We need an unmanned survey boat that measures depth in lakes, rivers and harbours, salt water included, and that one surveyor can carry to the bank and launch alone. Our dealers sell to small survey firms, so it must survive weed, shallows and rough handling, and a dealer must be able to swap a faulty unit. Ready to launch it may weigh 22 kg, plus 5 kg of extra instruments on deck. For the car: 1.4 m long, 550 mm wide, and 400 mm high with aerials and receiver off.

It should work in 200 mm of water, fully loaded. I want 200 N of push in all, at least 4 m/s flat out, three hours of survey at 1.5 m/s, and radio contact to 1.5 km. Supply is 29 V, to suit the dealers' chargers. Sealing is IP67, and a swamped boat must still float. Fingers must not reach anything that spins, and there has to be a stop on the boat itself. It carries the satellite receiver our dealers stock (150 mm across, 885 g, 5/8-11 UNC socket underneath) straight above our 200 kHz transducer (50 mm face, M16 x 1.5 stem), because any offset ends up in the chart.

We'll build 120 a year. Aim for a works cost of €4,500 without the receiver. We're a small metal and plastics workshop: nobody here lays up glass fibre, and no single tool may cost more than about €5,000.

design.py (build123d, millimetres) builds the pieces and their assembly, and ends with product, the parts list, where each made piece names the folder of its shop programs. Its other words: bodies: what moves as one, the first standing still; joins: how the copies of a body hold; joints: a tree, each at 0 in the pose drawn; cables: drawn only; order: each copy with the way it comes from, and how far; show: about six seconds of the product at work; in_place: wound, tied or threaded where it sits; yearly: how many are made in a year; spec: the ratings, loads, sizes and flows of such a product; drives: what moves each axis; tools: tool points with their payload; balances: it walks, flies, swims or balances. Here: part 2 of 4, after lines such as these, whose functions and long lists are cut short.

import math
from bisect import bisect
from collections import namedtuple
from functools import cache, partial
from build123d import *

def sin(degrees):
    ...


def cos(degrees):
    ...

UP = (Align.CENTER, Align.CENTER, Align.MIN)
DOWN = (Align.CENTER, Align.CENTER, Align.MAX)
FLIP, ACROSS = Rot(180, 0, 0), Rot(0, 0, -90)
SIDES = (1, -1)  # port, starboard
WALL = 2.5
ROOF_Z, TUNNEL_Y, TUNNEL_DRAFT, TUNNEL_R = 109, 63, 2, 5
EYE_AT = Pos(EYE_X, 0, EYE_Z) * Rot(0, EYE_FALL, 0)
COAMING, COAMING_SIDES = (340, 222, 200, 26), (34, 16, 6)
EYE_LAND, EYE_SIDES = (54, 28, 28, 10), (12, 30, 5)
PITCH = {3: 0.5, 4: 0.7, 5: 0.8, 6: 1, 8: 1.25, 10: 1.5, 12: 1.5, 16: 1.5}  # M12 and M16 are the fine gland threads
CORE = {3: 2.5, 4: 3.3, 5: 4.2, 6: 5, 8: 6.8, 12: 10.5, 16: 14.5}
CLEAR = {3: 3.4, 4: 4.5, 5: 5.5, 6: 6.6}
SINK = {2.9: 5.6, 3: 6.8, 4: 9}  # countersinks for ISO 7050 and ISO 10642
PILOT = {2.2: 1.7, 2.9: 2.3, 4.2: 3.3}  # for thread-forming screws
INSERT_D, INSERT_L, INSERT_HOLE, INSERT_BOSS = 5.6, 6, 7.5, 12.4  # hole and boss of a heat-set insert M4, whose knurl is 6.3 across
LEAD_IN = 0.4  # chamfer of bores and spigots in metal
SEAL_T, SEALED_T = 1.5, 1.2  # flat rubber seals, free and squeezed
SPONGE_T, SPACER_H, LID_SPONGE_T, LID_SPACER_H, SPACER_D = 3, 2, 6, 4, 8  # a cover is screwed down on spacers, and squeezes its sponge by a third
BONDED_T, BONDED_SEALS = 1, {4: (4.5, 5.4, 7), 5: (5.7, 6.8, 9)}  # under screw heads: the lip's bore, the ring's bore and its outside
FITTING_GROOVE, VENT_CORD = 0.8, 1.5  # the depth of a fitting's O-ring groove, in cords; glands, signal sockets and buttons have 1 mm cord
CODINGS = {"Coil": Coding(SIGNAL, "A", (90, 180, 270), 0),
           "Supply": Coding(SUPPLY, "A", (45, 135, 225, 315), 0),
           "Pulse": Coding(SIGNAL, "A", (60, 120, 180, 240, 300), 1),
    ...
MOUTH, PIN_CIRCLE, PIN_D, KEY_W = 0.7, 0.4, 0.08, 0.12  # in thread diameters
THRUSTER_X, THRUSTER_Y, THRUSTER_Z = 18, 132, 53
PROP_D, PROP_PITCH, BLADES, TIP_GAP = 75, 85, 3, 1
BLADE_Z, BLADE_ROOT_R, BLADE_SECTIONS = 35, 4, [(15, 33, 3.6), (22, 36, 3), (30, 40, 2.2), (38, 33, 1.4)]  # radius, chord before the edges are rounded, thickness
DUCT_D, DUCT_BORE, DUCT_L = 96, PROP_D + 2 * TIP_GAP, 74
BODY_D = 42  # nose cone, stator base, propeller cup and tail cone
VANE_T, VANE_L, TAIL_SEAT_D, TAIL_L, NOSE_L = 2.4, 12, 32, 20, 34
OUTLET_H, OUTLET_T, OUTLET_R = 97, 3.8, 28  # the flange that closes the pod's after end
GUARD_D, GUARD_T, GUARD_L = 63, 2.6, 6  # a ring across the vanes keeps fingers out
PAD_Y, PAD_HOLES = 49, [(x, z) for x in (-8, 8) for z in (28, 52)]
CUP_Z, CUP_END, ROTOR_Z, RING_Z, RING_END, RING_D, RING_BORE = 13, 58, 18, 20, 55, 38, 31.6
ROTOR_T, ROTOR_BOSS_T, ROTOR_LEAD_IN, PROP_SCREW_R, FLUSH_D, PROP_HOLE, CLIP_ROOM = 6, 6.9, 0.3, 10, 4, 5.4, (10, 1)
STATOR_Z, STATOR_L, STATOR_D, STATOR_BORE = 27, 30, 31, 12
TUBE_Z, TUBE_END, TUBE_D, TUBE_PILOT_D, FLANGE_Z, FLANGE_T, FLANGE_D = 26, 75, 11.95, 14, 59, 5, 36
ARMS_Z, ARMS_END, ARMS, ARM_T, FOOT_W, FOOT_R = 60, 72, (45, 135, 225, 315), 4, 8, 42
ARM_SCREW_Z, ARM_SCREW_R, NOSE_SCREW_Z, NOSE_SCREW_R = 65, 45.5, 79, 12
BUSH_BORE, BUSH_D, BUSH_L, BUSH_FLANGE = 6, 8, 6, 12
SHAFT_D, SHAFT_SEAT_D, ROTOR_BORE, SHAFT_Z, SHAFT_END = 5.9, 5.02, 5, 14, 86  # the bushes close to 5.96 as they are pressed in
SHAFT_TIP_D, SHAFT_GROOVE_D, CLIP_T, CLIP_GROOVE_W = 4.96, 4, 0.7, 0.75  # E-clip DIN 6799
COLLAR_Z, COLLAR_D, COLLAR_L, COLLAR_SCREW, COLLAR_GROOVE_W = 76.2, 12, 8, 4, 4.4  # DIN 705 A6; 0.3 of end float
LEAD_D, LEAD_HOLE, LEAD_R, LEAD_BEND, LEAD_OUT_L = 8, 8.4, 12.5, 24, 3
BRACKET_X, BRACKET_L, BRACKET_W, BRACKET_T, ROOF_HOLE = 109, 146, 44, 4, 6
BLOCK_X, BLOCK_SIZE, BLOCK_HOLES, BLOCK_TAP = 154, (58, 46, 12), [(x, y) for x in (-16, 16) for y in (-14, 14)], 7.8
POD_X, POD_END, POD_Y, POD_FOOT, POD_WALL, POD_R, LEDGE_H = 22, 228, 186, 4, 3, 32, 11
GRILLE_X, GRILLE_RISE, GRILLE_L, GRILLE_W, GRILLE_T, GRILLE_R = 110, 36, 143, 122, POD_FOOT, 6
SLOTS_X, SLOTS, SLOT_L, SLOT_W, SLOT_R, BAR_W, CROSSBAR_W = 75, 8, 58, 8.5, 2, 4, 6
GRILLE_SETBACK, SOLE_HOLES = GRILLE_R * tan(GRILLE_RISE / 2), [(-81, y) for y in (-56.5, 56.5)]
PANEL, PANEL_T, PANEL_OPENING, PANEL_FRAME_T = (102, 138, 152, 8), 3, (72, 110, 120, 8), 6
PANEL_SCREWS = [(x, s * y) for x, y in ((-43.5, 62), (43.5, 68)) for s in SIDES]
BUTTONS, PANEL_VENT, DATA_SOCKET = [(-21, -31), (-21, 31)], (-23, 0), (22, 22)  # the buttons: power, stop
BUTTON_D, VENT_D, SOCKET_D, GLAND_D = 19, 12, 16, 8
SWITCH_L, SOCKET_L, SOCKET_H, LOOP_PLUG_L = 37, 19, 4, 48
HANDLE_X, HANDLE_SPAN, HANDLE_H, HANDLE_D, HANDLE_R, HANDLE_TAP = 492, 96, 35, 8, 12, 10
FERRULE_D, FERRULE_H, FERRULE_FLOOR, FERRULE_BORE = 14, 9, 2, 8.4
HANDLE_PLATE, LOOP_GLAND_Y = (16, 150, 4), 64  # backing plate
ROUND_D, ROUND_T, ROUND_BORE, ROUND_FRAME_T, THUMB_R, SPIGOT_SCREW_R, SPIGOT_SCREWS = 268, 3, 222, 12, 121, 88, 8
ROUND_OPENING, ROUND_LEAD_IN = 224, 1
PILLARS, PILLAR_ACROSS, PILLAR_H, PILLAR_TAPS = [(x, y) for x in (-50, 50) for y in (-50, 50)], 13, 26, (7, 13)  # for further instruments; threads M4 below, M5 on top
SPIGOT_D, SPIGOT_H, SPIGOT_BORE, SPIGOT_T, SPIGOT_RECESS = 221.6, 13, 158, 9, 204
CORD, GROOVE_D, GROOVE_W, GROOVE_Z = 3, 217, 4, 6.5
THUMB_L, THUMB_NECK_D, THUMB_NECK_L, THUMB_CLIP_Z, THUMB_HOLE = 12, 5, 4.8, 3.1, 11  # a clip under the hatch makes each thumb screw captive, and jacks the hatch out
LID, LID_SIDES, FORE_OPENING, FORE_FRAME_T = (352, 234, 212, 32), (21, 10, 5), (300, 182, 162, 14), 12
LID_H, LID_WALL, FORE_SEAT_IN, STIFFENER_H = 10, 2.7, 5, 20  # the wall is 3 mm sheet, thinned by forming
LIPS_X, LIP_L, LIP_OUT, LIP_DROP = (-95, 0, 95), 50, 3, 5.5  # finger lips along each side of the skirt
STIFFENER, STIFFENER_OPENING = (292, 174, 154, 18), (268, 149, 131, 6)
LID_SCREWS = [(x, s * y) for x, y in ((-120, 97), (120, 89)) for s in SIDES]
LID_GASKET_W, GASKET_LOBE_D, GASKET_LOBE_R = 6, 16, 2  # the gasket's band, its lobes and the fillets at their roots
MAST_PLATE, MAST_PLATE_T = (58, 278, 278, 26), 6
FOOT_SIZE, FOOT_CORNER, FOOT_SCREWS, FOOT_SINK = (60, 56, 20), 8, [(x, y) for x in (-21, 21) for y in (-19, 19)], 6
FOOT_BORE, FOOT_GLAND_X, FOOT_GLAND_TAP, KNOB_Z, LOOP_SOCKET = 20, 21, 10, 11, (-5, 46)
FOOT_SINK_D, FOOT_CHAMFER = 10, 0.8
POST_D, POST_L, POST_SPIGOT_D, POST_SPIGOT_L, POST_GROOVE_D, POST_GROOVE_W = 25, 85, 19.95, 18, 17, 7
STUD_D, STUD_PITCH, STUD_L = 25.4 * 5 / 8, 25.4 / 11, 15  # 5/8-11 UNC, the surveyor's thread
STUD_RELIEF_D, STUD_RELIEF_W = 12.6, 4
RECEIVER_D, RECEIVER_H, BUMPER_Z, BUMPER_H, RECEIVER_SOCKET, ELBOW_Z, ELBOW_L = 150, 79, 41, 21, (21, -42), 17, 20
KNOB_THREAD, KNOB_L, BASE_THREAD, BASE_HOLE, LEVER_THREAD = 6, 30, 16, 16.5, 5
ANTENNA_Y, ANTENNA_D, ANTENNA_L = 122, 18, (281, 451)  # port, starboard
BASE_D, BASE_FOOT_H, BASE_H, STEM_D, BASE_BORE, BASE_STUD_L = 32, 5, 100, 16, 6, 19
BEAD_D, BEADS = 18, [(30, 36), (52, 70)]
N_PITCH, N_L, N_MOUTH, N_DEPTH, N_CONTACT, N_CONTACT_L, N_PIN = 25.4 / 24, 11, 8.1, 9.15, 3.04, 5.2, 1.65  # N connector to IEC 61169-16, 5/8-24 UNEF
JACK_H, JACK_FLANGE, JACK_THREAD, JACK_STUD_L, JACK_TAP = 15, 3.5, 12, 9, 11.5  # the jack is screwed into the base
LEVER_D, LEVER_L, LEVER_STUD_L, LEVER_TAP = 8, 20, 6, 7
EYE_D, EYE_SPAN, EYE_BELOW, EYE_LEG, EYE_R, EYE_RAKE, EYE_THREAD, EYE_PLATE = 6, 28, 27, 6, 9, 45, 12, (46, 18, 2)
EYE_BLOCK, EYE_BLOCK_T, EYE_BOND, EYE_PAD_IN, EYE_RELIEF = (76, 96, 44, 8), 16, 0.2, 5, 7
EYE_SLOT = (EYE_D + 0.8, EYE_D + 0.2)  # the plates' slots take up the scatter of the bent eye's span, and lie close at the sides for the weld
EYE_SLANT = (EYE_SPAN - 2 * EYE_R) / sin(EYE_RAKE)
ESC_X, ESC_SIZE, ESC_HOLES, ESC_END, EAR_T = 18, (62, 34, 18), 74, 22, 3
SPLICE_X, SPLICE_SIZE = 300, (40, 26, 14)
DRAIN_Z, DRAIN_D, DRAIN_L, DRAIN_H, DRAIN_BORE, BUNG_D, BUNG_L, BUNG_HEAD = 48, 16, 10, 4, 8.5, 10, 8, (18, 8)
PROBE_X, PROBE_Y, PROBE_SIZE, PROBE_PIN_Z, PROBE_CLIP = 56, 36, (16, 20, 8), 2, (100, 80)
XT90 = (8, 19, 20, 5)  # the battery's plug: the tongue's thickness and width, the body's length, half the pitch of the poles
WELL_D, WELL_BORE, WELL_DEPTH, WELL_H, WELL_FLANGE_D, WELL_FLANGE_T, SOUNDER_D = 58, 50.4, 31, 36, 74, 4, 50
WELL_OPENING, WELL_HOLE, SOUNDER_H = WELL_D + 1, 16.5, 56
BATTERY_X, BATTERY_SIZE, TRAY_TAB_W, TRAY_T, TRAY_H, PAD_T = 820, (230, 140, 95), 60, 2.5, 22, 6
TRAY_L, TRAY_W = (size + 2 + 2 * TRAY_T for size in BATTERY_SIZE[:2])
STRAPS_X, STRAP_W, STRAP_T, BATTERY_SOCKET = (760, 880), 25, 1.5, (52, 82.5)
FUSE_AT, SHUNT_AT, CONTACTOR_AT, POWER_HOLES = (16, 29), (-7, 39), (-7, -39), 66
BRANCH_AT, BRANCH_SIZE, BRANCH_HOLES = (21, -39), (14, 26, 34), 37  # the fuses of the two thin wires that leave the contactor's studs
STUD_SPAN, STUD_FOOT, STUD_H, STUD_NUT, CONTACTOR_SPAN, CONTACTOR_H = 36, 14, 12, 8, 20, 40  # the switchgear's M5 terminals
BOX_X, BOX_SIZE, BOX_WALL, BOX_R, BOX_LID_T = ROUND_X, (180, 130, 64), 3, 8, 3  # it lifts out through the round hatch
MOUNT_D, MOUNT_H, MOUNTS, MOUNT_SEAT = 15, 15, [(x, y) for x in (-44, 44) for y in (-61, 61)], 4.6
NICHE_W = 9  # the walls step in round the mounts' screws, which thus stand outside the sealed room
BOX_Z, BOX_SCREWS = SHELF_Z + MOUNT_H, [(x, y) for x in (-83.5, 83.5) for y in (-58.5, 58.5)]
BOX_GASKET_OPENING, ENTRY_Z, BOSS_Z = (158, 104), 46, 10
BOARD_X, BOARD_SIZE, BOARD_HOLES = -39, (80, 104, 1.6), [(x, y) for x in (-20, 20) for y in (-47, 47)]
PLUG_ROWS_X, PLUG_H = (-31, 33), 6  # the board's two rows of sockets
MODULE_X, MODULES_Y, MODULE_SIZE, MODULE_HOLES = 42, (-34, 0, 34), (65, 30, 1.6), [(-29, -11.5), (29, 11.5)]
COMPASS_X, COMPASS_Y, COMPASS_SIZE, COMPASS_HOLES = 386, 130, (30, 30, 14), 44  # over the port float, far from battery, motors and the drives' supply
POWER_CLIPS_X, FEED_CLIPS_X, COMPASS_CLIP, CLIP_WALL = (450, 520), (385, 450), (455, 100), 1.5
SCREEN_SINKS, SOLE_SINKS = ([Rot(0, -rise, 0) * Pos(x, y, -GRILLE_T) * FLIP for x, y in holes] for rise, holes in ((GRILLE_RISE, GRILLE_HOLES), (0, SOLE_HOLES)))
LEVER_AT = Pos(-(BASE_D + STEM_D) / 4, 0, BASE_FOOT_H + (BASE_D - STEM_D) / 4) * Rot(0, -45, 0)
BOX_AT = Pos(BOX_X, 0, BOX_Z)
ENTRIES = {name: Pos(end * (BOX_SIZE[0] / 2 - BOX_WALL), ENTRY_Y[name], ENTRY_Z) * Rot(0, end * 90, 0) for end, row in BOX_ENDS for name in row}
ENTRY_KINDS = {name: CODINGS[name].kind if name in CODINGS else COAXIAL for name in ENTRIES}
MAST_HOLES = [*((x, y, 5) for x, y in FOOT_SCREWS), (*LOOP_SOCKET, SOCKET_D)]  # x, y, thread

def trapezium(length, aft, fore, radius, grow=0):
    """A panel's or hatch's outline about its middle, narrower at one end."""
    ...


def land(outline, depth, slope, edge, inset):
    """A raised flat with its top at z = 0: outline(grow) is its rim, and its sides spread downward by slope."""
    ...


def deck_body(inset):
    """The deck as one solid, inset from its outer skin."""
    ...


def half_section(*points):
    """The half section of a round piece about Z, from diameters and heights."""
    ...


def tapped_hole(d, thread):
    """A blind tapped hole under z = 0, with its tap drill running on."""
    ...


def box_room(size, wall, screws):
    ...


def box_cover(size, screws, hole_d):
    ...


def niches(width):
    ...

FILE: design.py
def make_control_box():
    """No hole passes the floor of its sealed room: it is screwed down shut, by lugs in the niches of its sides."""
    length, width, height = BOX_SIZE
    bosses = {2.9: [(BOARD_X + x, y) for x, y in BOARD_HOLES], 2.2: [(MODULE_X + x, at + y) for at in MODULES_Y for x, y in MODULE_HOLES]}
    with BuildPart() as box:
        with BuildSketch():
            RectangleRounded(length, width, BOX_R)
        extrude(amount=height)
        extrude(Pos(0, 0, BOX_WALL) * (box_room(BOX_SIZE, BOX_WALL, BOX_SCREWS) - niches(NICHE_W + 2 * BOX_WALL)), amount=height, mode=Mode.SUBTRACT)
        extrude(Pos(0, 0, MOUNT_SEAT) * niches(NICHE_W), amount=height, mode=Mode.SUBTRACT)
        for screw, spots in bosses.items():
            with Locations((0, 0, BOSS_Z)), Locations(*spots):
                Cylinder(3.5, BOSS_Z, align=DOWN)
                Hole(PILOT[screw] / 2, 8.4)
        with Locations(*MOUNTS):
            Cylinder(MOUNT_D / 2, MOUNT_SEAT, align=UP)
            Hole(CLEAR[4] / 2)
        with Locations((0, 0, height)), Locations(*BOX_SCREWS):
            Hole(INSERT_D / 2, INSERT_HOLE)
        for name, kind in ENTRY_KINDS.items():
            with Locations(ENTRIES[name]):
                Cylinder(kind.d / 2 + 0.1, 3 * BOX_WALL, mode=Mode.SUBTRACT)
    return box.part


def make_box_gasket():
    with BuildPart() as gasket:
        with BuildSketch():
            add(box_cover(BOX_SIZE, BOX_SCREWS, SPACER_D))
            add(niches(NICHE_W), mode=Mode.SUBTRACT)
            RectangleRounded(*BOX_GASKET_OPENING, BOX_R, mode=Mode.SUBTRACT)
        extrude(amount=SPONGE_T)
    return gasket.part


def make_box_lid():
    with BuildPart() as lid:
        extrude(box_cover(BOX_SIZE, BOX_SCREWS, CLEAR[4]), amount=BOX_LID_T)
        extrude(niches(NICHE_W), amount=BOX_LID_T, mode=Mode.SUBTRACT)
    return lid.part


def make_control_board():
    with BuildPart() as board:
        Box(*BOARD_SIZE, align=UP)
        with Locations(*BOARD_HOLES):
            Hole(3.2 / 2)
    return board.part


# ---------------------------------------------------------------- thrusters

def make_duct():
    """A ring of foil section, with its outlet flange, the vanes that carry finger guard and tail cone, and the mounting pad on top."""
    inner, outer = DUCT_BORE / 2, DUCT_D / 2
    lip = DUCT_L - (outer - inner) / 2
    with BuildPart() as duct:
        with BuildSketch(Plane.XZ):
            with BuildLine():
                Polyline((inner, lip), (inner, 16), (inner + 1, 0), (inner + 4, 0))
                TangentArc((outer, 40), (inner + 4, 0), tangent=(0, -1))
                Line((outer, 40), (outer, lip))
                ThreePointArc((outer, lip), ((inner + outer) / 2, DUCT_L), (inner, lip))
            make_face()
        revolve(axis=Axis.Z)
        with BuildSketch() as flange:
            Rectangle(DUCT_D, OUTLET_H)
            fillet(flange.vertices().group_by(Axis.Y)[-1], OUTLET_R)
            Circle(inner + 2, mode=Mode.SUBTRACT)
        extrude(amount=OUTLET_T)
        with BuildSketch():
            Circle(BODY_D / 2)
            with PolarLocations(0, 4):
                Rectangle(inner + 2, VANE_T, align=(Align.MIN, Align.CENTER))
            Circle(TAIL_SEAT_D / 2, mode=Mode.SUBTRACT)
        extrude(amount=VANE_L)
        with BuildSketch():
            Circle(GUARD_D / 2)
            Circle(GUARD_D / 2 - GUARD_T, mode=Mode.SUBTRACT)
        extrude(amount=GUARD_L)
        with BuildSketch(Plane.YZ):
            Polygon((PAD_Y - 8, 12), (PAD_Y, 22), (PAD_Y, 58), (PAD_Y - 8, 66), align=None)
        extrude(amount=14, both=True)
        with Locations(*[Pos(x, PAD_Y, z) * Rot(-90, 0, 0) for x, z in PAD_HOLES]):
            Hole(INSERT_D / 2, INSERT_HOLE)
        with Locations(*[Rot(0, 0, angle) for angle in ARMS]):
            with Locations((0, 0, ARMS_Z)):  # pockets for the arms' feet
                Box(FOOT_R + 0.1, FOOT_W + 0.4, DUCT_L, align=(Align.MIN, Align.CENTER, Align.MIN), mode=Mode.SUBTRACT)
            with Locations(Pos(outer, 0, ARM_SCREW_Z) * Rot(0, 90, 0)):
                CounterBoreHole(CLEAR[3] / 2, 3.1, outer - ARM_SCREW_R, 8)
    return duct.part


def make_stator_base():
    with BuildPart() as base:
        with BuildSketch(Plane.XY.offset(ARMS_Z)):
            Circle(BODY_D / 2)
            with PolarLocations(0, len(ARMS), ARMS[0]):
                half = [(FOOT_R, FOOT_W / 2), (FOOT_R - 8, FOOT_W / 2), (FOOT_R - 12, ARM_T / 2), (0, ARM_T / 2)]
                Polygon(*half, *[(x, -y) for x, y in half[::-1]], align=None)
            Circle(TUBE_PILOT_D / 2 + 0.1, mode=Mode.SUBTRACT)
            with Locations((LEAD_R, 0)):
                Circle(LEAD_HOLE / 2, mode=Mode.SUBTRACT)
            with GridLocations(0, 2 * NOSE_SCREW_R, 1, 2):
                Circle(CLEAR[3] / 2, mode=Mode.SUBTRACT)
        extrude(amount=ARMS_END - ARMS_Z)
        seat, floor = FLANGE_D + 0.3, FLANGE_Z + FLANGE_T
        revolve(half_section((0, ARMS_Z), (seat + 1, ARMS_Z), (seat, ARMS_Z + 0.5), (seat, floor), (0, floor)), Axis.Z, mode=Mode.SUBTRACT)
        with Locations(*[Rot(0, 0, angle) * Pos(FOOT_R, 0, ARM_SCREW_Z) * Rot(0, 90, 0) for angle in ARMS]):
            Hole(PILOT[2.9] / 2, 7)
    return base.part


def make_bearing_tube():
    shoulder, face = STATOR_Z + STATOR_L, FLANGE_Z + FLANGE_T
    with BuildPart() as tube:
        revolve(half_section((BUSH_D, TUBE_Z), (TUBE_D, TUBE_Z), (TUBE_D, shoulder), (TUBE_PILOT_D, shoulder), (TUBE_PILOT_D, FLANGE_Z), (FLANGE_D, FLANGE_Z),
                             (FLANGE_D, face), (TUBE_PILOT_D, face), (TUBE_PILOT_D, TUBE_END), (BUSH_D, TUBE_END)), Axis.Z)
        ends = tube.faces().sort_by(Axis.Z)
        chamfer(ends[0].edges() + ends[-1].edges(), LEAD_IN)
        with Locations((LEAD_R, 0, face)):
            Hole(LEAD_HOLE / 2)
        with Locations((0, 0, face)), GridLocations(0, 2 * NOSE_SCREW_R, 1, 2):
            Hole(3 / 2)
    return tube.part


def make_rotor_hub():
    seat = RING_BORE - 0.05  # bonded into the magnet ring
    with BuildPart() as hub:
        revolve(half_section((ROTOR_BORE, ROTOR_Z), (RING_D, ROTOR_Z), (RING_D, RING_Z), (seat, RING_Z), (seat, ROTOR_Z + ROTOR_T - LEAD_IN), (seat - 2 * LEAD_IN, ROTOR_Z + ROTOR_T),
                             (BUSH_FLANGE, ROTOR_Z + ROTOR_T), (BUSH_FLANGE, ROTOR_Z + ROTOR_BOSS_T), (ROTOR_BORE + 2 * ROTOR_LEAD_IN, ROTOR_Z + ROTOR_BOSS_T),
                             (ROTOR_BORE, ROTOR_Z + ROTOR_BOSS_T - ROTOR_LEAD_IN)), Axis.Z)
        with Locations((0, 0, ROTOR_Z)), GridLocations(2 * PROP_SCREW_R, 0, 2, 1):
            Hole(3 / 2)
        with Locations((0, 0, ROTOR_Z)), GridLocations(0, 2 * PROP_SCREW_R, 1, 2):  # the motor's cooling water leaves here
            Hole(FLUSH_D / 2)
    return hub.part


def make_shaft():
    """The hub is pressed against its shoulder and secured by an E-clip; the collar's screw bears in the forward groove."""
    shoulder, clip = ROTOR_Z + ROTOR_BOSS_T, ROTOR_Z - CLIP_GROOVE_W
    far, near = (COLLAR_Z + (COLLAR_L + side * COLLAR_GROOVE_W) / 2 for side in SIDES)
    with BuildPart() as shaft:
        revolve(half_section((0, SHAFT_Z), (SHAFT_TIP_D, SHAFT_Z), (SHAFT_TIP_D, clip), (SHAFT_GROOVE_D, clip), (SHAFT_GROOVE_D, ROTOR_Z), (SHAFT_SEAT_D, ROTOR_Z),
                             (SHAFT_SEAT_D, shoulder), (SHAFT_D, shoulder), (SHAFT_D, near), (SHAFT_GROOVE_D, near), (SHAFT_GROOVE_D, far), (SHAFT_D, far),
                             (SHAFT_D, SHAFT_END), (0, SHAFT_END)), Axis.Z)
        ends = shaft.faces().sort_by(Axis.Z)
        chamfer(ends[0].edges() + ends[-1].edges(), 0.5)
    return shaft.part


@cache
def make_starboard_propeller():
    """Right-handed. Its cup slips over the magnet ring."""
    with BuildPart() as blade:
        for radius, chord, thickness in BLADE_SECTIONS:
            angle = math.degrees(math.atan(PROP_PITCH / (math.tau * radius)))
            with BuildSketch(Plane((radius, 0, BLADE_Z), x_dir=(0, cos(angle), sin(angle)), z_dir=(1, 0, 0))) as foil:
                with BuildLine():
                    for side in SIDES:
                        ThreePointArc((-chord / 2, 0), (0, side * thickness / 2), (chord / 2, 0))
                make_face()
                fillet(foil.vertices(), thickness / 4)
        loft()
        Cylinder(PROP_D / 2, DUCT_L, rotation=(0, 0, 180), align=UP, mode=Mode.INTERSECT)
    with BuildPart() as propeller:
        with Locations((0, 0, CUP_Z)):
            Cylinder(BODY_D / 2, CUP_END - CUP_Z, rotation=(0, 0, 180), align=UP)
        with PolarLocations(0, BLADES):
            add(blade.part)
        fillet(propeller.edges(Select.NEW), BLADE_ROOT_R)
        bore = RING_D + 0.2
        revolve(half_section((0, ROTOR_Z), (bore, ROTOR_Z), (bore, CUP_END - 0.5), (bore + 1, CUP_END), (0, CUP_END)), Axis.Z, mode=Mode.SUBTRACT)
        with Locations((0, 0, ROTOR_Z)):  # room for the shaft's end and its clip
            CounterBoreHole(PROP_HOLE / 2, CLIP_ROOM[0] / 2, CLIP_ROOM[1])
        with GridLocations(2 * PROP_SCREW_R, 0, 2, 1):
            Hole(CLEAR[3] / 2)
        with GridLocations(0, 2 * PROP_SCREW_R, 1, 2):
            Hole(FLUSH_D / 2)
    return propeller.part


def make_port_propeller():
    with BuildPart() as propeller:
        mirror(make_starboard_propeller(), about=Plane.XZ)
    return propeller.part


def ogive(d, z, length):
    """The half section of a streamlined cone whose base lies at z."""
    with BuildSketch(Plane.XZ) as half:
        with BuildLine():
            Polyline((0, z + length), (0, z), (d / 2, z))
            Bezier((d / 2, z), (d / 2, z + 0.65 * length), (0, z + length))
        make_face()
    return half.sketch


def make_nose_cone():
    """Water enters at its tip, washes the collar and the forward bush, and leaves by the cross holes."""
    room = TUBE_PILOT_D + 0.2
    with BuildPart() as cone:
        revolve(ogive(BODY_D, ARMS_END, NOSE_L), Axis.Z)
        revolve(half_section((0, ARMS_END), (room, ARMS_END), (room, SHAFT_END), (0, SHAFT_END + room / 2)), Axis.Z, mode=Mode.SUBTRACT)
        with Locations((0, 0, SHAFT_END)):
            Cylinder(FLUSH_D / 2, NOSE_L, align=UP, mode=Mode.SUBTRACT)
        with Locations(*[Rot(0, 0, angle) * Pos(0, 0, COLLAR_Z) * Rot(0, 90, 0) for angle in ARMS]):
            Cylinder(1.6, BODY_D, align=UP, mode=Mode.SUBTRACT)
        with Locations((LEAD_R + LEAD_BEND, 0, ARMS_END)):  # the lead's way out
            Torus(LEAD_BEND, LEAD_HOLE / 2, rotation=(90, 0, 0), mode=Mode.SUBTRACT)
        with Locations((0, 0, ARMS_END + NOSE_L)), GridLocations(0, 2 * NOSE_SCREW_R, 1, 2):
            CounterBoreHole(CLEAR[3] / 2, 3.1, ARMS_END + NOSE_L - NOSE_SCREW_Z)
    return cone.part


def make_tail_cone():
    spigot = TAIL_SEAT_D - 0.2
    with BuildPart() as cone:
        revolve(ogive(BODY_D, 0, -TAIL_L), Axis.Z)
        revolve(half_section((0, 0), (spigot, 0), (spigot, 5.5), (spigot - 1, 6), (0, 6)), Axis.Z)
        revolve(half_section((0, -13), (spigot - 6, 0), (spigot - 6, 6), (0, 6)), Axis.Z, mode=Mode.SUBTRACT)
    return cone.part


def make_thruster_bracket():
    with BuildPart() as bracket:
        with BuildSketch():
            with Locations((BRACKET_X, 0)):
                RectangleRounded(BRACKET_L, BRACKET_W, 10)
            with Locations((BRACKET_X - 6, 0)):
                SlotOverall(44, 14, mode=Mode.SUBTRACT)
            with Locations((BLOCK_X, 0)), Locations(*BLOCK_HOLES):
                Circle(CLEAR[5] / 2, mode=Mode.SUBTRACT)
        extrude(amount=BRACKET_T)
        with Locations(*[(THRUSTER_X + z, y, BRACKET_T) for y, z in PAD_HOLES]):
            CounterSinkHole(CLEAR[4] / 2, SINK[4] / 2, counter_sink_angle=90)
    return bracket.part


def grille_leg(end):
    """One of the grille's two flats, from the bend to x = end."""
    bend = math.copysign(GRILLE_SETBACK, end)
    with BuildSketch() as leg:
        with Locations(((bend + end) / 2, 0)):
            Rectangle(abs(end - bend), GRILLE_W)
        fillet(leg.vertices().sort_by_distance((end, 0, 0))[:2], 4)
    return leg.sketch


def grille_sole():
    return grille_leg(THRUSTER_X - GRILLE_X)


def grille_screen():
    with BuildSketch() as screen:
        add(grille_leg(GRILLE_L))
        with Locations((SLOTS_X, 0)), GridLocations(SLOT_L + CROSSBAR_W, SLOT_W + BAR_W, 2, SLOTS):
            RectangleRounded(SLOT_L, SLOT_W, SLOT_R, mode=Mode.SUBTRACT)
    return screen.sketch


def make_weed_grille():
    """Its plain sole closes the pod from below, so that all the water passes the slots. With its screws sunk flush it is the skid on which the stern grounds and stands."""
    with BuildPart() as grille:
        extrude(grille_sole(), amount=-GRILLE_T)
        with BuildSketch(Plane.YZ.offset(-GRILLE_SETBACK)):
            Rectangle(GRILLE_W, GRILLE_T, align=(Align.CENTER, Align.MAX))
        revolve(axis=Axis((-GRILLE_SETBACK, 0, GRILLE_R), (0, -1, 0)), revolution_arc=GRILLE_RISE)
        extrude(Rot(0, -GRILLE_RISE, 0) * grille_screen(), amount=-GRILLE_T)
        with Locations(*SCREEN_SINKS, *SOLE_SINKS):
            CounterSinkHole(CLEAR[3] / 2, SINK[2.9] / 2, 2 * GRILLE_T, counter_sink_angle=90)
    return grille.part


# ---------------------------------------------------------------- hatches and deck fittings

def make_stern_panel():
    with BuildPart() as panel:
        extrude(trapezium(*PANEL), amount=PANEL_T)
        with Locations(*PANEL_SCREWS, *[(0, s * HANDLE_SPAN / 2) for s in SIDES]):
            Hole(CLEAR[4] / 2)
        for spots, d in ((BUTTONS, BUTTON_D), ([PANEL_VENT], VENT_D), ([DATA_SOCKET], SOCKET_D)):
            with Locations(*spots):
                Hole(d / 2 + 0.1)
    return panel.part


def frame(outline, opening, thickness, holes, d):
    """A flat frame or gasket round an opening."""
    with BuildPart() as ring:
        extrude(outline, amount=thickness)
        extrude(opening, amount=thickness, mode=Mode.SUBTRACT)
        with Locations(*holes):
            Hole(d / 2)
    return ring.part


def make_panel_gasket():
    return frame(trapezium(*PANEL), trapezium(*PANEL_OPENING), SPONGE_T, PANEL_SCREWS, SPACER_D)


def make_panel_frame():
    return frame(trapezium(*PANEL), trapezium(*PANEL_OPENING), PANEL_FRAME_T, PANEL_SCREWS, 4)


def make_fore_gasket():
    """A band narrow enough for the plastic hatch to squeeze it all round, with a lobe round each spacer."""
    with BuildSketch() as outline:
        add(trapezium(*FORE_OPENING, LID_GASKET_W))
        with Locations(*LID_SCREWS):
            Circle(GASKET_LOBE_D / 2)
        fillet(outline.vertices(Select.LAST), GASKET_LOBE_R)
    return frame(outline.sketch, trapezium(*FORE_OPENING), LID_SPONGE_T, LID_SCREWS, SPACER_D)


def make_fore_frame():
    return frame(trapezium(*COAMING, -FORE_SEAT_IN), trapezium(*FORE_OPENING), FORE_FRAME_T, LID_SCREWS, INSERT_D)


def lid_body(inset):
    (length, aft, fore, _), (depth, slope, _) = LID, LID_SIDES

    def width(x):
        return (aft + fore) / 2 + x * (fore - aft) / length + 2 * LIP_OUT

    top = land(partial(trapezium, *LID), *LID_SIDES, inset)
    lips = [Pos(x, 0, -LIP_DROP) * land(partial(trapezium, LIP_L, width(x - LIP_L / 2), width(x + LIP_L / 2), 7), depth - LIP_DROP, slope, 3.2, inset) for x in LIPS_X]
    with BuildPart() as lid:
        add([top, *lips])
    return lid.part


def make_fore_hatch():
    with BuildPart() as hatch:
        add(lid_body(0))
        add(lid_body(LID_WALL), mode=Mode.SUBTRACT)
        split(bisect_by=Plane.XY.offset(-LID_H))
        with Locations(*LID_SCREWS):
            Hole(CLEAR[4] / 2)
    return hatch.part


def make_hatch_stiffener():
    """Bonded under the fore hatch, it keeps the gasket squeezed between the screws."""
    with BuildPart() as stiffener:
        extrude(trapezium(*STIFFENER), amount=-STIFFENER_H)
        extrude(trapezium(*STIFFENER_OPENING), amount=-STIFFENER_H, mode=Mode.SUBTRACT)
    return stiffener.part


def make_round_hatch():
    with BuildPart() as hatch:
        Cylinder(ROUND_D / 2, ROUND_T, align=UP)
        Hole(VENT_D / 2 + 0.1)
        with PolarLocations(SPIGOT_SCREW_R, SPIGOT_SCREWS, 180 / SPIGOT_SCREWS):
            Hole(CLEAR[4] / 2)
        with PolarLocations(THUMB_R, 2):
            Hole(THUMB_NECK_D / 2 + 0.15)
        with Locations(*PILLARS):
            Hole(CLEAR[4] / 2)
    return hatch.part


def make_instrument_pillar():
    """Further instruments are screwed down on four of these. Both holes are blind, and a spanner holds the hexagon."""
    foot, top = PILLAR_TAPS
    with BuildPart() as pillar:
        extrude(hexagon(PILLAR_ACROSS, 0), amount=PILLAR_H)
        add(FLIP * tapped_hole(4, foot), mode=Mode.SUBTRACT)
        add(Pos(0, 0, PILLAR_H) * tapped_hole(5, top), mode=Mode.SUBTRACT)
    return pillar.part


def make_hatch_spigot():
    """It hangs under the round hatch and carries the O-ring that seals in the frame."""
    near, far = GROOVE_Z - GROOVE_W / 2, GROOVE_Z + GROOVE_W / 2
    with BuildPart() as spigot:
        revolve(half_section((SPIGOT_BORE, 0), (SPIGOT_D, 0), (SPIGOT_D, near), (GROOVE_D, near), (GROOVE_D, far), (SPIGOT_D, far), (SPIGOT_D, SPIGOT_H - 0.8),
                             (SPIGOT_D - 1.6, SPIGOT_H), (SPIGOT_RECESS, SPIGOT_H), (SPIGOT_RECESS, SPIGOT_T), (SPIGOT_BORE, SPIGOT_T)), Axis.Z)
        with PolarLocations(SPIGOT_SCREW_R, SPIGOT_SCREWS, 180 / SPIGOT_SCREWS):
            Hole(4 / 2)
    return spigot.part


def make_round_frame():
    with BuildPart() as ring:
        revolve(half_section((ROUND_BORE + 2 * ROUND_LEAD_IN, 0), (ROUND_BORE, -ROUND_LEAD_IN), (ROUND_BORE, -ROUND_FRAME_T), (ROUND_D, -ROUND_FRAME_T), (ROUND_D, 0)), Axis.Z)
        with PolarLocations(THUMB_R, 2):
            Hole(INSERT_D / 2, INSERT_HOLE)
    return ring.part


def make_handle():
    y, top, hole = HANDLE_SPAN / 2, HANDLE_H - HANDLE_D / 2, FLIP * tapped_hole(4, HANDLE_TAP)
    with BuildPart() as handle:
        with BuildLine():
            FilletPolyline((0, -y, 0), (0, -y, top), (0, y, top), (0, y, 0), radius=HANDLE_R)
        with BuildSketch():
            with Locations((0, -y)):
                Circle(HANDLE_D / 2)
        sweep()
        with GridLocations(0, HANDLE_SPAN, 1, 2):
            add(hole, mode=Mode.SUBTRACT)
    return handle.part


def make_ferrule():
    with BuildPart() as ferrule:
        revolve(half_section((CLEAR[4], 0), (FERRULE_D, 0), (FERRULE_D, FERRULE_H - 1.5), (FERRULE_D - 3, FERRULE_H), (FERRULE_BORE, FERRULE_H),
                             (FERRULE_BORE, FERRULE_FLOOR), (CLEAR[4], FERRULE_FLOOR)), Axis.Z)
    return ferrule.part


def make_handle_plate():
    with BuildPart() as plate:
        with BuildSketch():
            RectangleRounded(*HANDLE_PLATE[:2], 6)
        extrude(amount=HANDLE_PLATE[2])
        with GridLocations(0, HANDLE_SPAN, 1, 2):
            Hole(CLEAR[4] / 2)
        with Locations((0, LOOP_GLAND_Y)):
            Hole(GLAND_D / 2)
    return plate.part

def make_mast_plate():
    with BuildPart() as plate:
        extrude(trapezium(*MAST_PLATE), amount=MAST_PLATE_T)
        for x, y, d in (*MAST_HOLES, (FOOT_GLAND_X - 5, 0, 18)):  # the last stands well clear of the receiver's lead
            with Locations((x, y)):
                Hole(d / 2)
        with GridLocations(0, 2 * ANTENNA_Y, 1, 2):
            Hole(BASE_HOLE / 2)
    return plate.part


def make_post_foot():
    length, width, height = FOOT_SIZE
    with BuildPart() as foot:
        with BuildSketch():
            RectangleRounded(length, width, FOOT_CORNER)
            Circle(FOOT_BORE / 2, mode=Mode.SUBTRACT)
        extrude(amount=height)
        chamfer(foot.faces().sort_by(Axis.Z)[-1].edges(), FOOT_CHAMFER)
        with Locations((0, 0, height)), Locations(*FOOT_SCREWS):
            CounterBoreHole(CLEAR[5] / 2, FOOT_SINK_D / 2, FOOT_SINK)
        with Locations((FOOT_GLAND_X, 0, height)):
            CounterBoreHole(CORE[8] / 2, GLAND_D / 2, FOOT_GLAND_TAP)
        with Locations(Pos(0, -width / 2, KNOB_Z) * Rot(90, 0, 0)):
            Hole(KNOB_THREAD / 2, width / 2)
    return foot.part


def make_post():
    """The foot's knob bears in the groove of its spigot."""
    groove = KNOB_Z - FOOT_SIZE[2]
    low, high = groove - POST_GROOVE_W / 2, groove + POST_GROOVE_W / 2
    with BuildPart() as post:
        revolve(half_section((0, -POST_SPIGOT_L), (POST_SPIGOT_D - 2, -POST_SPIGOT_L), (POST_SPIGOT_D, 1 - POST_SPIGOT_L), (POST_SPIGOT_D, low), (POST_GROOVE_D, low),
                             (POST_GROOVE_D, high), (POST_SPIGOT_D, high), (POST_SPIGOT_D, 0), (POST_D, 0), (POST_D, POST_L), (STUD_RELIEF_D, POST_L),
                             (STUD_RELIEF_D, POST_L + STUD_RELIEF_W), (STUD_D, POST_L + STUD_RELIEF_W), (STUD_D, POST_L + STUD_L - 1.6),
                             (STUD_D - 3.2, POST_L + STUD_L), (0, POST_L + STUD_L)), Axis.Z)
    return post.part


def stem_profile():
    """An antenna base from its cone up to its top collar: diameters and heights."""
    beads = [point for low, high in BEADS for point in ((STEM_D, low - 2), (BEAD_D, low), (BEAD_D, high), (STEM_D, high + 2))]
    return [(BASE_D, BASE_FOOT_H), (STEM_D, BASE_FOOT_H + (BASE_D - STEM_D) / 2), *beads, (STEM_D, BASE_H - 12), (BEAD_D, BASE_H - 10), (BEAD_D, BASE_H)]


def make_antenna_base():
    with BuildPart() as base:
        revolve(half_section((BASE_BORE, -BASE_STUD_L), (BASE_THREAD - 2, -BASE_STUD_L), (BASE_THREAD, 1 - BASE_STUD_L), (BASE_THREAD, 0), (BASE_D, 0),
                             *stem_profile(), (BASE_BORE, BASE_H)), Axis.Z)
        add(Pos(0, 0, BASE_H) * tapped_hole(JACK_THREAD, JACK_TAP), mode=Mode.SUBTRACT)
        add(LEVER_AT * tapped_hole(LEVER_THREAD, LEVER_TAP), mode=Mode.SUBTRACT)
    return base.part


def make_antenna_lever():
    """The base is held by it while its nut is drawn up."""
    root, relief = LEVER_THREAD - 1, 1.5
    with BuildPart() as lever:
        revolve(half_section((0, -LEVER_STUD_L), (root, -LEVER_STUD_L), (LEVER_THREAD, 0.5 - LEVER_STUD_L), (LEVER_THREAD, -relief), (root, -relief), (root, 0),
                             (LEVER_D, 0), (LEVER_D, LEVER_L - 1), (LEVER_D - 2, LEVER_L), (0, LEVER_L)), Axis.Z)
    return lever.part


def make_bow_eye():
    with BuildPart() as eye:
        with BuildLine(Plane.XZ):
            leg = Line((-EYE_SPAN / 2, -EYE_BELOW), (-EYE_SPAN / 2, EYE_LEG))
            knee = CenterArc(leg @ 1 + (EYE_R, 0), EYE_R, 180, -EYE_RAKE)
            crown = CenterArc((EYE_SPAN / 2 - EYE_R, EYE_LEG + EYE_SLANT * cos(EYE_RAKE)), EYE_R, 180 - EYE_RAKE, EYE_RAKE - 180)
            Line(knee @ 1, crown @ 0)
            Line(crown @ 1, (EYE_SPAN / 2, -EYE_BELOW))
        with BuildSketch(Pos(-EYE_SPAN / 2, 0, -EYE_BELOW)):
            Circle(EYE_D / 2)
        sweep()
    return eye.part


def make_eye_plate():
    with BuildPart() as plate:
        with BuildSketch():
            SlotOverall(*EYE_PLATE[:2])
            with GridLocations(EYE_SPAN, 0, 2, 1):
                SlotOverall(*EYE_SLOT, mode=Mode.SUBTRACT)
        extrude(amount=EYE_PLATE[2])
    return plate.part


def make_eye_block():
    """Bonded up into the crown of the foredeck, it spreads the eye's load to both shoulders. Round its middle pad it is relieved for the land's blends."""
    crown = Pos(0, 0, -EYE_BOND) * EYE_AT.inverse() * deck_body(WALL)
    with BuildPart() as block:
        extrude(trapezium(*EYE_BLOCK), amount=-EYE_BLOCK_T)
        add(crown, mode=Mode.INTERSECT)
        extrude(trapezium(*EYE_BLOCK, 1) - trapezium(*EYE_LAND, -EYE_PAD_IN), amount=-EYE_RELIEF, mode=Mode.SUBTRACT)
        with GridLocations(EYE_SPAN, 0, 2, 1):
            Hole(CLEAR[EYE_D] / 2)
    return block.part


# ---------------------------------------------------------------- bought parts

def hexagon(across, z):
    with BuildSketch(Plane.XY.offset(z)) as outline:
        RegularPolygon(across / 2, 6, major_radius=False)
    return outline.sketch


def shank(d, length):
    return (0, -length), (0.76 * d, -length), (d, 0.12 * d - length)


@cache
def make_button_screw(d, length):
    with BuildPart() as screw:
        with BuildSketch(Plane.XZ):
            with BuildLine():
                Polyline((0.4 * d, 0.55 * d), (0, 0.55 * d), *[(a / 2, z) for a, z in shank(d, length)], (d / 2, 0), (0.95 * d, 0), (0.95 * d, 0.08 * d))
                RadiusArc((0.4 * d, 0.55 * d), (0.95 * d, 0.08 * d), 1.2 * d)
            make_face()
        revolve(axis=Axis.Z)
        extrude(hexagon((d + 1) / 2, 0.2 * d), amount=d, mode=Mode.SUBTRACT)
    return screw.part


@cache
def make_cap_screw(d, length):
    head, key = {3: (5.5, 2.5), 5: (8.5, 4)}[d]
    with BuildPart() as screw:
        revolve(half_section(*shank(d, length), (d, 0), (head, 0), (head, 0.9 * d), (0.9 * head, d), (0, d)), Axis.Z)
        extrude(hexagon(key, 0.45 * d), amount=d, mode=Mode.SUBTRACT)
    return screw.part


@cache
def make_countersunk_screw(d, length):
    with BuildPart() as screw:
        revolve(half_section(*shank(d, length), (d, -0.62 * d), (2.24 * d, 0), (0, 0)), Axis.Z)
        extrude(hexagon((d + 1) / 2, -0.45 * d), amount=d, mode=Mode.SUBTRACT)
    return screw.part


@cache
def make_tapping_screw(d, length):
    with BuildPart() as screw:
        revolve(half_section((0, -length), (0.2 * d, -length), (d, 0.8 * d - length), (d, 0), (1.9 * d, 0), (1.9 * d, 0.48 * d), (1.24 * d, 0.83 * d), (0, 0.83 * d)), Axis.Z)
        with Locations((0, 0, 0.4 * d)), PolarLocations(0, 2, angular_range=180):
            Box(d, 0.22 * d, d, align=UP, mode=Mode.SUBTRACT)
    return screw.part


@cache
def make_sunk_tapping_screw(d, length):
    with BuildPart() as screw:
        revolve(half_section((0, -length), (0.2 * d, -length), (d, 0.8 * d - length), (d, -0.45 * d), (1.9 * d, 0), (0, 0)), Axis.Z)
        with PolarLocations(0, 2, angular_range=180):
            Box(0.9 * d, 0.22 * d, 0.8 * d, mode=Mode.SUBTRACT)
    return screw.part


def make_set_screw():
    with BuildPart() as screw:
        revolve(half_section(*shank(COLLAR_SCREW, COLLAR_SCREW), (COLLAR_SCREW, 0), (0, 0)), Axis.Z)
        extrude(hexagon(2, -1.5), amount=2, mode=Mode.SUBTRACT)
    return screw.part


def knurled_screw(d, length, neck, head, height, collar):
    with BuildPart() as screw:
        revolve(half_section(*shank(d, length), *neck, (2 * d, 0), (2 * d, collar), (head, collar), (head, height - 0.5), (head - 1, height), (0, height)), Axis.Z)
        with Locations((0, 0, collar)), PolarLocations(head / 2 + 0.2, 18, 10):
            Cylinder(0.8, height, align=UP, mode=Mode.SUBTRACT)
    return screw.part


def make_thumb_screw():
    low, high = -THUMB_CLIP_Z - CLIP_GROOVE_W, -THUMB_CLIP_Z
    neck = [(4, -THUMB_NECK_L), (THUMB_NECK_D, -THUMB_NECK_L), (THUMB_NECK_D, low), (SHAFT_GROOVE_D, low), (SHAFT_GROOVE_D, high), (THUMB_NECK_D, high), (THUMB_NECK_D, 0)]
    return knurled_screw(4, THUMB_L, neck, 14, 7, 3)


def make_post_knob():
    return knurled_screw(KNOB_THREAD, KNOB_L, [(KNOB_THREAD, 0)], 19, 22, 8)


@cache
def make_nut(d, across, height, over_insert=None):
    with BuildPart() as nut:
        extrude(hexagon(across, 0), amount=height)
        if over_insert:
            Cylinder(0.45 * across, over_insert, align=UP)
        Hole(d / 2)
    return nut.part


def make_e_clip():
    with BuildPart() as clip:
        with BuildSketch():
            Circle(4.5)
            Circle(SHAFT_GROOVE_D / 2, mode=Mode.SUBTRACT)
            Rectangle(5, 3.3, align=(Align.MIN, Align.CENTER), mode=Mode.SUBTRACT)
        extrude(amount=CLIP_T)
    return clip.part


@cache
def make_ring(bore, d, height):
    """Inserts, spacers, flat seals and the magnet ring."""
    with BuildPart() as ring:
        Cylinder(d / 2, abs(height), align=UP if height > 0 else DOWN)
        Hole(bore / 2)
    return ring.part


def make_insert():
    # Its knurl, which has melted into the wall of the hole, is left out
    return make_ring(4, INSERT_D + 0.04, -INSERT_L)


@cache
def make_o_ring(bore, cord=1):
    with BuildPart() as ring:
        Torus((bore + cord) / 2, cord / 2)
    return ring.part


def make_seal_ring(d):
    return make_ring(*BONDED_SEALS[d][1:], BONDED_T)


def make_seal_lip(d):
    """A bonded seal's rubber stands proud of its ring on both sides."""
    bore, web, _ = BONDED_SEALS[d]
    under = [(bore, 0.3), (bore + 0.3, -0.15), (bore + 0.6, -0.15), (web, 0)]
    with BuildPart() as lip:
        revolve(half_section(*under, *[(across, BONDED_T - z) for across, z in under[::-1]]), Axis.Z)
    return lip.part


def seal_groove(d, cord=1):
    """The groove under a panel fitting's flange, which squeezes its O-ring by a fifth."""
    return make_ring(d, d + 2.6 * cord, FITTING_GROOVE * cord)


def make_stator():
    """Nine wound teeth under the twelve magnets, potted in epoxy."""
    with BuildPart() as stator:
        Cylinder(STATOR_D / 2, STATOR_L, align=UP)
        Hole(STATOR_BORE / 2)
        chamfer(stator.edges().filter_by(GeomType.CIRCLE), 0.5)
        with Locations((0, 0, STATOR_L / 2)), PolarLocations(STATOR_D / 2, 9, 20):
            Box(2, 2, STATOR_L, mode=Mode.SUBTRACT)
        with Locations((LEAD_R, 0, STATOR_L)):  # the lead is potted in here, clear of the magnet ring
            Cone(2, LEAD_D / 2, LEAD_OUT_L, align=UP)
    return stator.part


def make_bush():
    outside = BUSH_D + 0.04  # before it is pressed in
    with BuildPart() as bush:
        revolve(half_section((BUSH_BORE, 1 - BUSH_L), (BUSH_D - 0.6, 1 - BUSH_L), (outside, 1.5 - BUSH_L), (outside, 0), (BUSH_FLANGE, 0), (BUSH_FLANGE, 1),
                             (BUSH_BORE + 0.6, 1), (BUSH_BORE, 0.7)), Axis.Z)
    return bush.part


def make_collar():
    with BuildPart() as collar:
        Cylinder(COLLAR_D / 2, COLLAR_L, align=UP)
        Hole(BUSH_BORE / 2)
        with Locations(Pos(0, COLLAR_D / 2, COLLAR_L / 2) * Rot(-90, 0, 0)):
            Hole(COLLAR_SCREW / 2, COLLAR_D / 2)
    return collar.part


def make_gland():
    """Entry thread, body and dome nut, tightened on the cable."""
    with BuildPart() as gland:
        revolve(half_section((0, -8), (GLAND_D, -8), (GLAND_D, 4.2), (10.5, 4.2), (10.5, 14), (0, 14)), Axis.Z)
        fillet(gland.faces().sort_by(Axis.Z)[-1].edges(), 2.4)
        extrude(hexagon(11, 0), amount=3.4)
        extrude(hexagon(11, 4.2), amount=4.9)
        Hole(4.2 / 2)
        add(seal_groove(GLAND_D), mode=Mode.SUBTRACT)
    return gland.part


def contacts(coding, play=0):
    """A coding's pins and its key, which lies on the X axis."""
    d = coding.kind.d
    with BuildSketch() as pattern:
        with Locations(*[(PIN_CIRCLE * d / 2 * cos(angle), PIN_CIRCLE * d / 2 * sin(angle)) for angle in coding.angles], *[(0, 0)] * coding.middle):
            Circle((PIN_D * d + play) / 2)
        with Locations((MOUTH * d / 2, 0)):
            Rectangle(KEY_W * d + play, KEY_W * d + play)
    return pattern.sketch


def make_wall_socket(kind, coding=None):
    """Its flange seals against the inner face of the wall, at z = 0; its leads are potted in."""
    mouth, floor, groove = MOUTH * kind.d, kind.length - kind.grip, FLIP * seal_groove(kind.d, kind.cord)
    with BuildPart() as socket:
        extrude(hexagon(kind.flange, 0), amount=-kind.back)
        revolve(half_section((0, 0), (kind.d, 0), (kind.d, kind.length - LEAD_IN), (kind.d - 2 * LEAD_IN, kind.length), (mouth, kind.length),
                             (mouth, floor), (0, floor)), Axis.Z)
        add(groove, mode=Mode.SUBTRACT)
        if coding:
            extrude(Pos(0, 0, floor) * contacts(coding), amount=kind.grip - 1)
    return socket.part


def make_cable_plug(kind, coding=None):
    """Its fluted ring screws onto the socket's thread."""
    nose, ring = MOUTH * kind.d - 0.2, kind.plug_l / 2
    with BuildPart() as plug:
        revolve(half_section((0, 0.5), (nose, 0.5), (nose, kind.grip), (kind.d, kind.grip), (kind.d, 0), (kind.plug, 0), (kind.plug, ring), (0.8 * kind.plug, ring + 1),
                             (0.8 * kind.plug, 0.8 * kind.plug_l), (kind.plug / 2, kind.plug_l), (0, kind.plug_l)), Axis.Z)
        with PolarLocations(kind.plug / 2 + 0.4, 12, 15):
            Cylinder(0.8, kind.plug_l, align=UP, mode=Mode.SUBTRACT)
        if coding:
            extrude(contacts(coding, 0.1), amount=kind.grip, mode=Mode.SUBTRACT)
    return plug.part


def make_drain():
    with BuildPart() as drain:
        extrude(hexagon(22, 0), amount=DRAIN_H)
        revolve(half_section(*shank(DRAIN_D, DRAIN_L), (DRAIN_D, 0), (0, 0)), Axis.Z)
        add(seal_groove(DRAIN_D, VENT_CORD), mode=Mode.SUBTRACT)
        with Locations((0, 0, DRAIN_H)):
            CounterBoreHole(DRAIN_BORE / 2, BUNG_D / 2, BUNG_L + 2 * PITCH[BUNG_D])
    return drain.part


def make_bung():
    head, height = BUNG_HEAD
    with BuildPart() as bung:
        revolve(half_section(*shank(BUNG_D, BUNG_L), (BUNG_D, 0), (head, 0), (head, height - 1), (head - 2, height), (0, height)), Axis.Z)
        add(seal_groove(BUNG_D, VENT_CORD), mode=Mode.SUBTRACT)
        with PolarLocations(head / 2 + 0.4, 12, 15):
            Cylinder(1.2, height, align=UP, mode=Mode.SUBTRACT)
    return bung.part


def make_leak_probe():
    """Its two electrodes point aft, just over the floor."""
    with BuildPart() as probe:
        Box(*PROBE_SIZE, align=UP)
        fillet(probe.edges().filter_by(Axis.Z), 2)
        with BuildSketch(Plane.YZ):
            with Locations((0, PROBE_PIN_Z)), GridLocations(6, 0, 2, 1):
                Circle(1)
        extrude(amount=-PROBE_SIZE[0])
    return probe.part


def make_splice():
    with BuildPart() as splice:
        Box(*SPLICE_SIZE, align=UP)
        fillet(splice.edges().filter_by(Axis.X), 2)
    return splice.part


def make_vent():
    with BuildPart() as vent:
        revolve(half_section((7, -9), (VENT_D, -9), (VENT_D, 0), (24, 0), (24, 2.5), (21, 4), (0, 4), (0, 0), (7, 0)), Axis.Z)
        add(seal_groove(VENT_D, VENT_CORD), mode=Mode.SUBTRACT)
    return vent.part


def make_switch_body():
    with BuildPart() as body:
        revolve(half_section((0, -30), (17, -30), (17, -16), (BUTTON_D, -16), (BUTTON_D, 0), (22, 0), (22, 1.2), (20.4, 2), (14.7, 2), (14.7, -3.1), (0, -3.1)), Axis.Z)
        with Locations((0, 0, -SWITCH_L)), GridLocations(4.75, 0, 3, 1):
            Box(0.5, 2.8, 8, align=UP)
        add(seal_groove(BUTTON_D), mode=Mode.SUBTRACT)
    return body.part


def make_switch_button():
    with BuildPart() as button:
        revolve(half_section((0, -0.5), (14.5, -0.5), (14.5, 2), (13.9, 2.3), (0, 2.3)), Axis.Z)
    return button.part


def make_socket():
    """A panel socket for an M12 plug."""
    with BuildPart() as socket:
        revolve(half_section((0, -SOCKET_L), (8, -SOCKET_L), (8, -15), (SOCKET_D, -15), (SOCKET_D, 0), (20, 0), (20, 3), (18, SOCKET_H), (12, SOCKET_H),
                             (12, -5), (0, -5)), Axis.Z)
        add(seal_groove(SOCKET_D), mode=Mode.SUBTRACT)
    return socket.part


def make_socket_cap():
    with BuildPart() as cap:
        revolve(half_section((0, -7), (12, -7), (12, 0), (15, 0), (15, 11), (13, 12), (0, 12)), Axis.Z)
    return cap.part


def make_loop_plug():
    with BuildPart() as plug:
        revolve(half_section((0, -7), (12, -7), (12, 0), (15, 0), (15, 11), (12, 12), (13, 14), (13, 34), (8, 40), (6.5, LOOP_PLUG_L), (0, LOOP_PLUG_L)), Axis.Z)
    return plug.part


def make_receiver():
    seat = RECEIVER_D - 6
    with BuildPart() as receiver:
        revolve(half_section((0, 0), (RECEIVER_D - 22, 0), (seat, BUMPER_Z), (seat, BUMPER_Z + BUMPER_H), (seat - 2, RECEIVER_H - 3), (60, RECEIVER_H), (0, RECEIVER_H)), Axis.Z)
        rims = receiver.edges().filter_by(GeomType.CIRCLE).sort_by(Axis.Z)
        fillet([rims[0], rims[-2]], 11)
        Cylinder(STUD_D / 2, STUD_L + 4, align=UP, mode=Mode.SUBTRACT)
        with Locations(RECEIVER_SOCKET):
            Cylinder(4.5, 8, align=UP, mode=Mode.SUBTRACT)
        keypad = Rot(0, 0, 25) * Plane.XZ.offset(RECEIVER_D / 2 - 12).location
        with BuildSketch(keypad):
            with Locations((0, 25)):
                RectangleRounded(40, 22, 5)
            with Locations((0, 25)), GridLocations(18, 0, 2, 1):
                Circle(5, mode=Mode.SUBTRACT)
        extrude(amount=15, mode=Mode.SUBTRACT)
    return receiver.part


def make_receiver_bumper():
    with BuildPart() as bumper:
        with Locations((0, 0, BUMPER_Z)):
            Cylinder(RECEIVER_D / 2, BUMPER_H, align=UP)
        fillet(bumper.edges().filter_by(GeomType.CIRCLE), 2)
        Hole(RECEIVER_D / 2 - 3)
    return bumper.part


def make_receiver_plug():
    with BuildPart() as plug:
        revolve(half_section((0, -26), (11, -26), (15, -23), (15, -8), (11, -7), (11, 0), (9, 0), (9, 7), (0, 7)), Axis.Z)
        with Locations(Pos(0, 0, -ELBOW_Z) * Rot(-90, 0, 0)):
            Cone(5.5, 3.5, ELBOW_L, align=UP)
    return plug.part


def make_antenna_jack():
    """A sealed N jack with its centre contact, on the end of the coaxial lead."""
    floor = JACK_H - N_DEPTH
    with BuildPart() as jack:
        revolve(half_section(*shank(JACK_THREAD, JACK_STUD_L), (JACK_THREAD, 0), (STUD_D, 0), (STUD_D, JACK_H - 0.8), (STUD_D - 1.6, JACK_H), (N_MOUTH + 0.5, JACK_H),
                             (N_MOUTH + 0.5, JACK_H - 1.3), (N_MOUTH, JACK_H - 1.6), (N_MOUTH, floor), (N_CONTACT, floor), (N_CONTACT, floor + N_CONTACT_L),
                             (N_PIN, floor + N_CONTACT_L), (N_PIN, floor - 0.3), (0, floor - 0.3)), Axis.Z)
        extrude(hexagon(17, 0), amount=JACK_FLANGE)
        add(seal_groove(JACK_THREAD, VENT_CORD), mode=Mode.SUBTRACT)
    return jack.part


def make_antenna(length):
    """The N plug in its foot has a coupling thread, an outer contact sleeve and a centre pin."""
    sleeve, tip = N_MOUTH - 0.1, N_L - N_DEPTH
    shoulder = tip + N_CONTACT_L + 0.1
    with BuildPart() as antenna:
        revolve(half_section((STUD_D, 0), (ANTENNA_D + 1, 0), (ANTENNA_D + 1, 40), (ANTENNA_D, 41), (ANTENNA_D, length - 2), (ANTENNA_D - 4, length), (0, length),
                             (0, tip), (N_PIN / 2, tip), (N_PIN, tip + 1), (N_PIN, shoulder), (N_CONTACT, shoulder), (N_CONTACT, N_L), (7, N_L), (7, tip), (sleeve, tip),
                             (sleeve, N_L), (STUD_D, N_L)), Axis.Z)
    return antenna.part


def make_transducer():
    back = WELL_DEPTH - SEALED_T
    with BuildPart() as transducer:
        revolve(half_section((0, 0), (SOUNDER_D, 0), (SOUNDER_D, back - 1), (SOUNDER_D - 2, back), (16, back), (16, WELL_H + 10), (9, WELL_H + 12), (7, SOUNDER_H),
                             (0, SOUNDER_H)), Axis.Z)
    return transducer.part


def footplate(holes, width, d):
    """The base by which a unit is screwed down."""
    with BuildPart() as plate:
        with BuildSketch():
            RectangleRounded(holes + 11, width, 4)
            with GridLocations(holes, 0, 2, 1):
                Circle(CLEAR[d] / 2, mode=Mode.SUBTRACT)
        extrude(amount=EAR_T)
    return plate.part


def terminals(span, z):
    """Two studs with their nuts."""
    with BuildPart() as studs:
        with Locations((0, 0, z)), GridLocations(span, 0, 2, 1):
            Cylinder(2.5, STUD_H, align=UP)
        with BuildSketch(Plane.XY.offset(z)):
            with GridLocations(span, 0, 2, 1):
                RegularPolygon(STUD_NUT / 2, 6, major_radius=False, rotation=30)
        extrude(amount=9)
    return studs.part


def make_speed_controller():
    with BuildPart() as controller:
        Box(*ESC_SIZE, align=UP)
        fillet(controller.edges().filter_by(Axis.Z), 3)
        add(footplate(ESC_HOLES, ESC_SIZE[1], 3))
        with Locations((0, 0, ESC_SIZE[2])), GridLocations(0, 5, 1, 5):
            Box(20, 2.5, 6, mode=Mode.SUBTRACT)
    return controller.part


def make_fuse():
    with BuildPart() as fuse:
        add(footplate(POWER_HOLES, 22, 4))
        Box(52, 22, STUD_FOOT, align=UP)
        Box(16, 12, 22, align=UP)
        add(terminals(STUD_SPAN, STUD_FOOT))
    return fuse.part


def make_branch_fuses():
    length, width, height = BRANCH_SIZE
    with BuildPart() as holder:
        add(footplate(BRANCH_HOLES, length, 3), rotation=(0, 0, 90))
        Box(length, width, height, align=UP)
        with Locations((length / 4, 0, height)), GridLocations(0, width / 2, 1, 2):
            Box(4, 11, 9, align=UP)
    return holder.part


def make_shunt():
    with BuildPart() as shunt:
        add(footplate(POWER_HOLES, 22, 4))
        with GridLocations(STUD_SPAN, 0, 2, 1):
            Box(16, 18, STUD_FOOT, align=UP)
        with Locations((0, 0, 10)):
            Box(STUD_SPAN, 14, 2)
        add(terminals(STUD_SPAN, STUD_FOOT))
    return shunt.part


def make_contactor():
    with BuildPart() as contactor:
        Cylinder(20, CONTACTOR_H, align=UP)
        fillet(contactor.faces().sort_by(Axis.Z)[-1].edges(), 2)
        add(footplate(POWER_HOLES, 22, 4))
        add(terminals(CONTACTOR_SPAN, CONTACTOR_H))
    return contactor.part


def make_compass():
    with BuildPart() as compass:
        Box(*COMPASS_SIZE, align=UP)
        fillet(compass.edges().filter_by(Axis.Z), 4)
        add(footplate(COMPASS_HOLES, 16, 3), rotation=(0, 0, 90))
    return compass.part


def make_module():
    """A bought circuit module with its screening can."""
    with BuildPart() as module:
        with BuildSketch():
            RectangleRounded(*MODULE_SIZE[:2], 3)
            with Locations(*MODULE_HOLES):
                Circle(1.4, mode=Mode.SUBTRACT)
        extrude(amount=MODULE_SIZE[2])
        Box(50, 24, MODULE_SIZE[2] + PLUG_H, align=UP)
    return module.part


def make_rubber_mount():
    with BuildPart() as mount:
        revolve(half_section(*shank(4, 10), (4, 0), (MOUNT_D, 0), (MOUNT_D, MOUNT_H), (4, MOUNT_H), (4, MOUNT_H - 4), (0, MOUNT_H - 4)), Axis.Z)
    return mount.part


def make_battery():
    with BuildPart() as battery:
        Box(*BATTERY_SIZE, align=UP)
        fillet(battery.edges(), 4)
        with Locations((-BATTERY_SIZE[0] / 2, *BATTERY_SOCKET)):
            Box(*XT90[2::-1], mode=Mode.SUBTRACT)
        with BuildSketch(Plane.YZ):  # its lifting handle
            with Locations((0, BATTERY_SIZE[2])):
                RectangleRounded(116, 36, 10)
                RectangleRounded(110, 30, 7, mode=Mode.SUBTRACT)
        extrude(amount=10, both=True)
    return battery.part


def make_power_plug(thickness, width, length, pole):
    with BuildPart() as plug:
        Box(thickness + 3, width + 3, length, align=UP)
        fillet(plug.edges().filter_by(Axis.Z), 2)
        Box(thickness + 0.04, width, length / 2 - 1, align=DOWN)
        with GridLocations(0, 2 * pole, 1, 2):
            Cylinder(0.65 * pole, length, align=UP, mode=Mode.SUBTRACT)
    return plug.part


def make_cable_clip(width, height):
    """A self-adhesive base with a latched bow, which leaves the leads a room of that width and height."""
    with BuildPart() as clip:
        Box(20, width + 10, CLIP_WALL, align=UP)
        with BuildSketch(Plane.YZ):
            with Locations((0, CLIP_WALL + height / 2)):
                RectangleRounded(width + 2 * CLIP_WALL, height + 2 * CLIP_WALL, 2 * CLIP_WALL)
                RectangleRounded(width, height, CLIP_WALL, mode=Mode.SUBTRACT)
        extrude(amount=5, both=True)
    return clip.part


def make_strap():
    port = [(TRAY_W / 2, 0), (TRAY_W / 2, TRAY_H + 2), (BATTERY_SIZE[1] / 2, TRAY_T + PAD_T + BATTERY_SIZE[2])]
    with BuildSketch() as girth:
        Polygon(*port, *[(-y, z) for y, z in port[::-1]], align=None)
        fillet(girth.vertices(), 3.5)
    with BuildPart() as strap:
        with BuildSketch(Plane.YZ):
            add(girth.sketch)
            offset(amount=STRAP_T)
            add(girth.sketch, mode=Mode.SUBTRACT)
        extrude(amount=STRAP_W / 2, both=True)
    return strap.part


# ---------------------------------------------------------------- assembly

def at(part, *levels):
    """Copies of a part: each level is a place, or a list of places or points, within the level before."""
    places = [Location()]
    for level in levels:
        level = level if isinstance(level, list) else [level]
        places = [outer * (inner if isinstance(inner, Location) else Pos(*inner)) for outer in places for inner in level]
    return [place * part for place in places]


def up(z):
    return Pos(0, 0, z)


def pair(x=0, y=0):
    return [(x, y), (-x, -y)]


def box_socket(name):
    return BOX_AT * ENTRIES[name] * make_wall_socket(ENTRY_KINDS[name], CODINGS[name])


def box_plug(name):
    kind = ENTRY_KINDS[name]
    return BOX_AT * ENTRIES[name] * up(kind.length - kind.grip) * make_cable_plug(kind, CODINGS[name])


if __name__ == "__main__":
    insert, e_clip, gland_nut = make_insert(), make_e_clip(), make_nut(16, 22, 5)
    ferrule, module, spacer, on_seal = make_ferrule(), make_module(), make_ring(4.3, SPACER_D, SPACER_H), up(BONDED_T)
    under_deck, in_groove, bracket_z = up(-WALL), up(FITTING_GROOVE / 2), ROOF_Z - POD_WALL - BRACKET_T
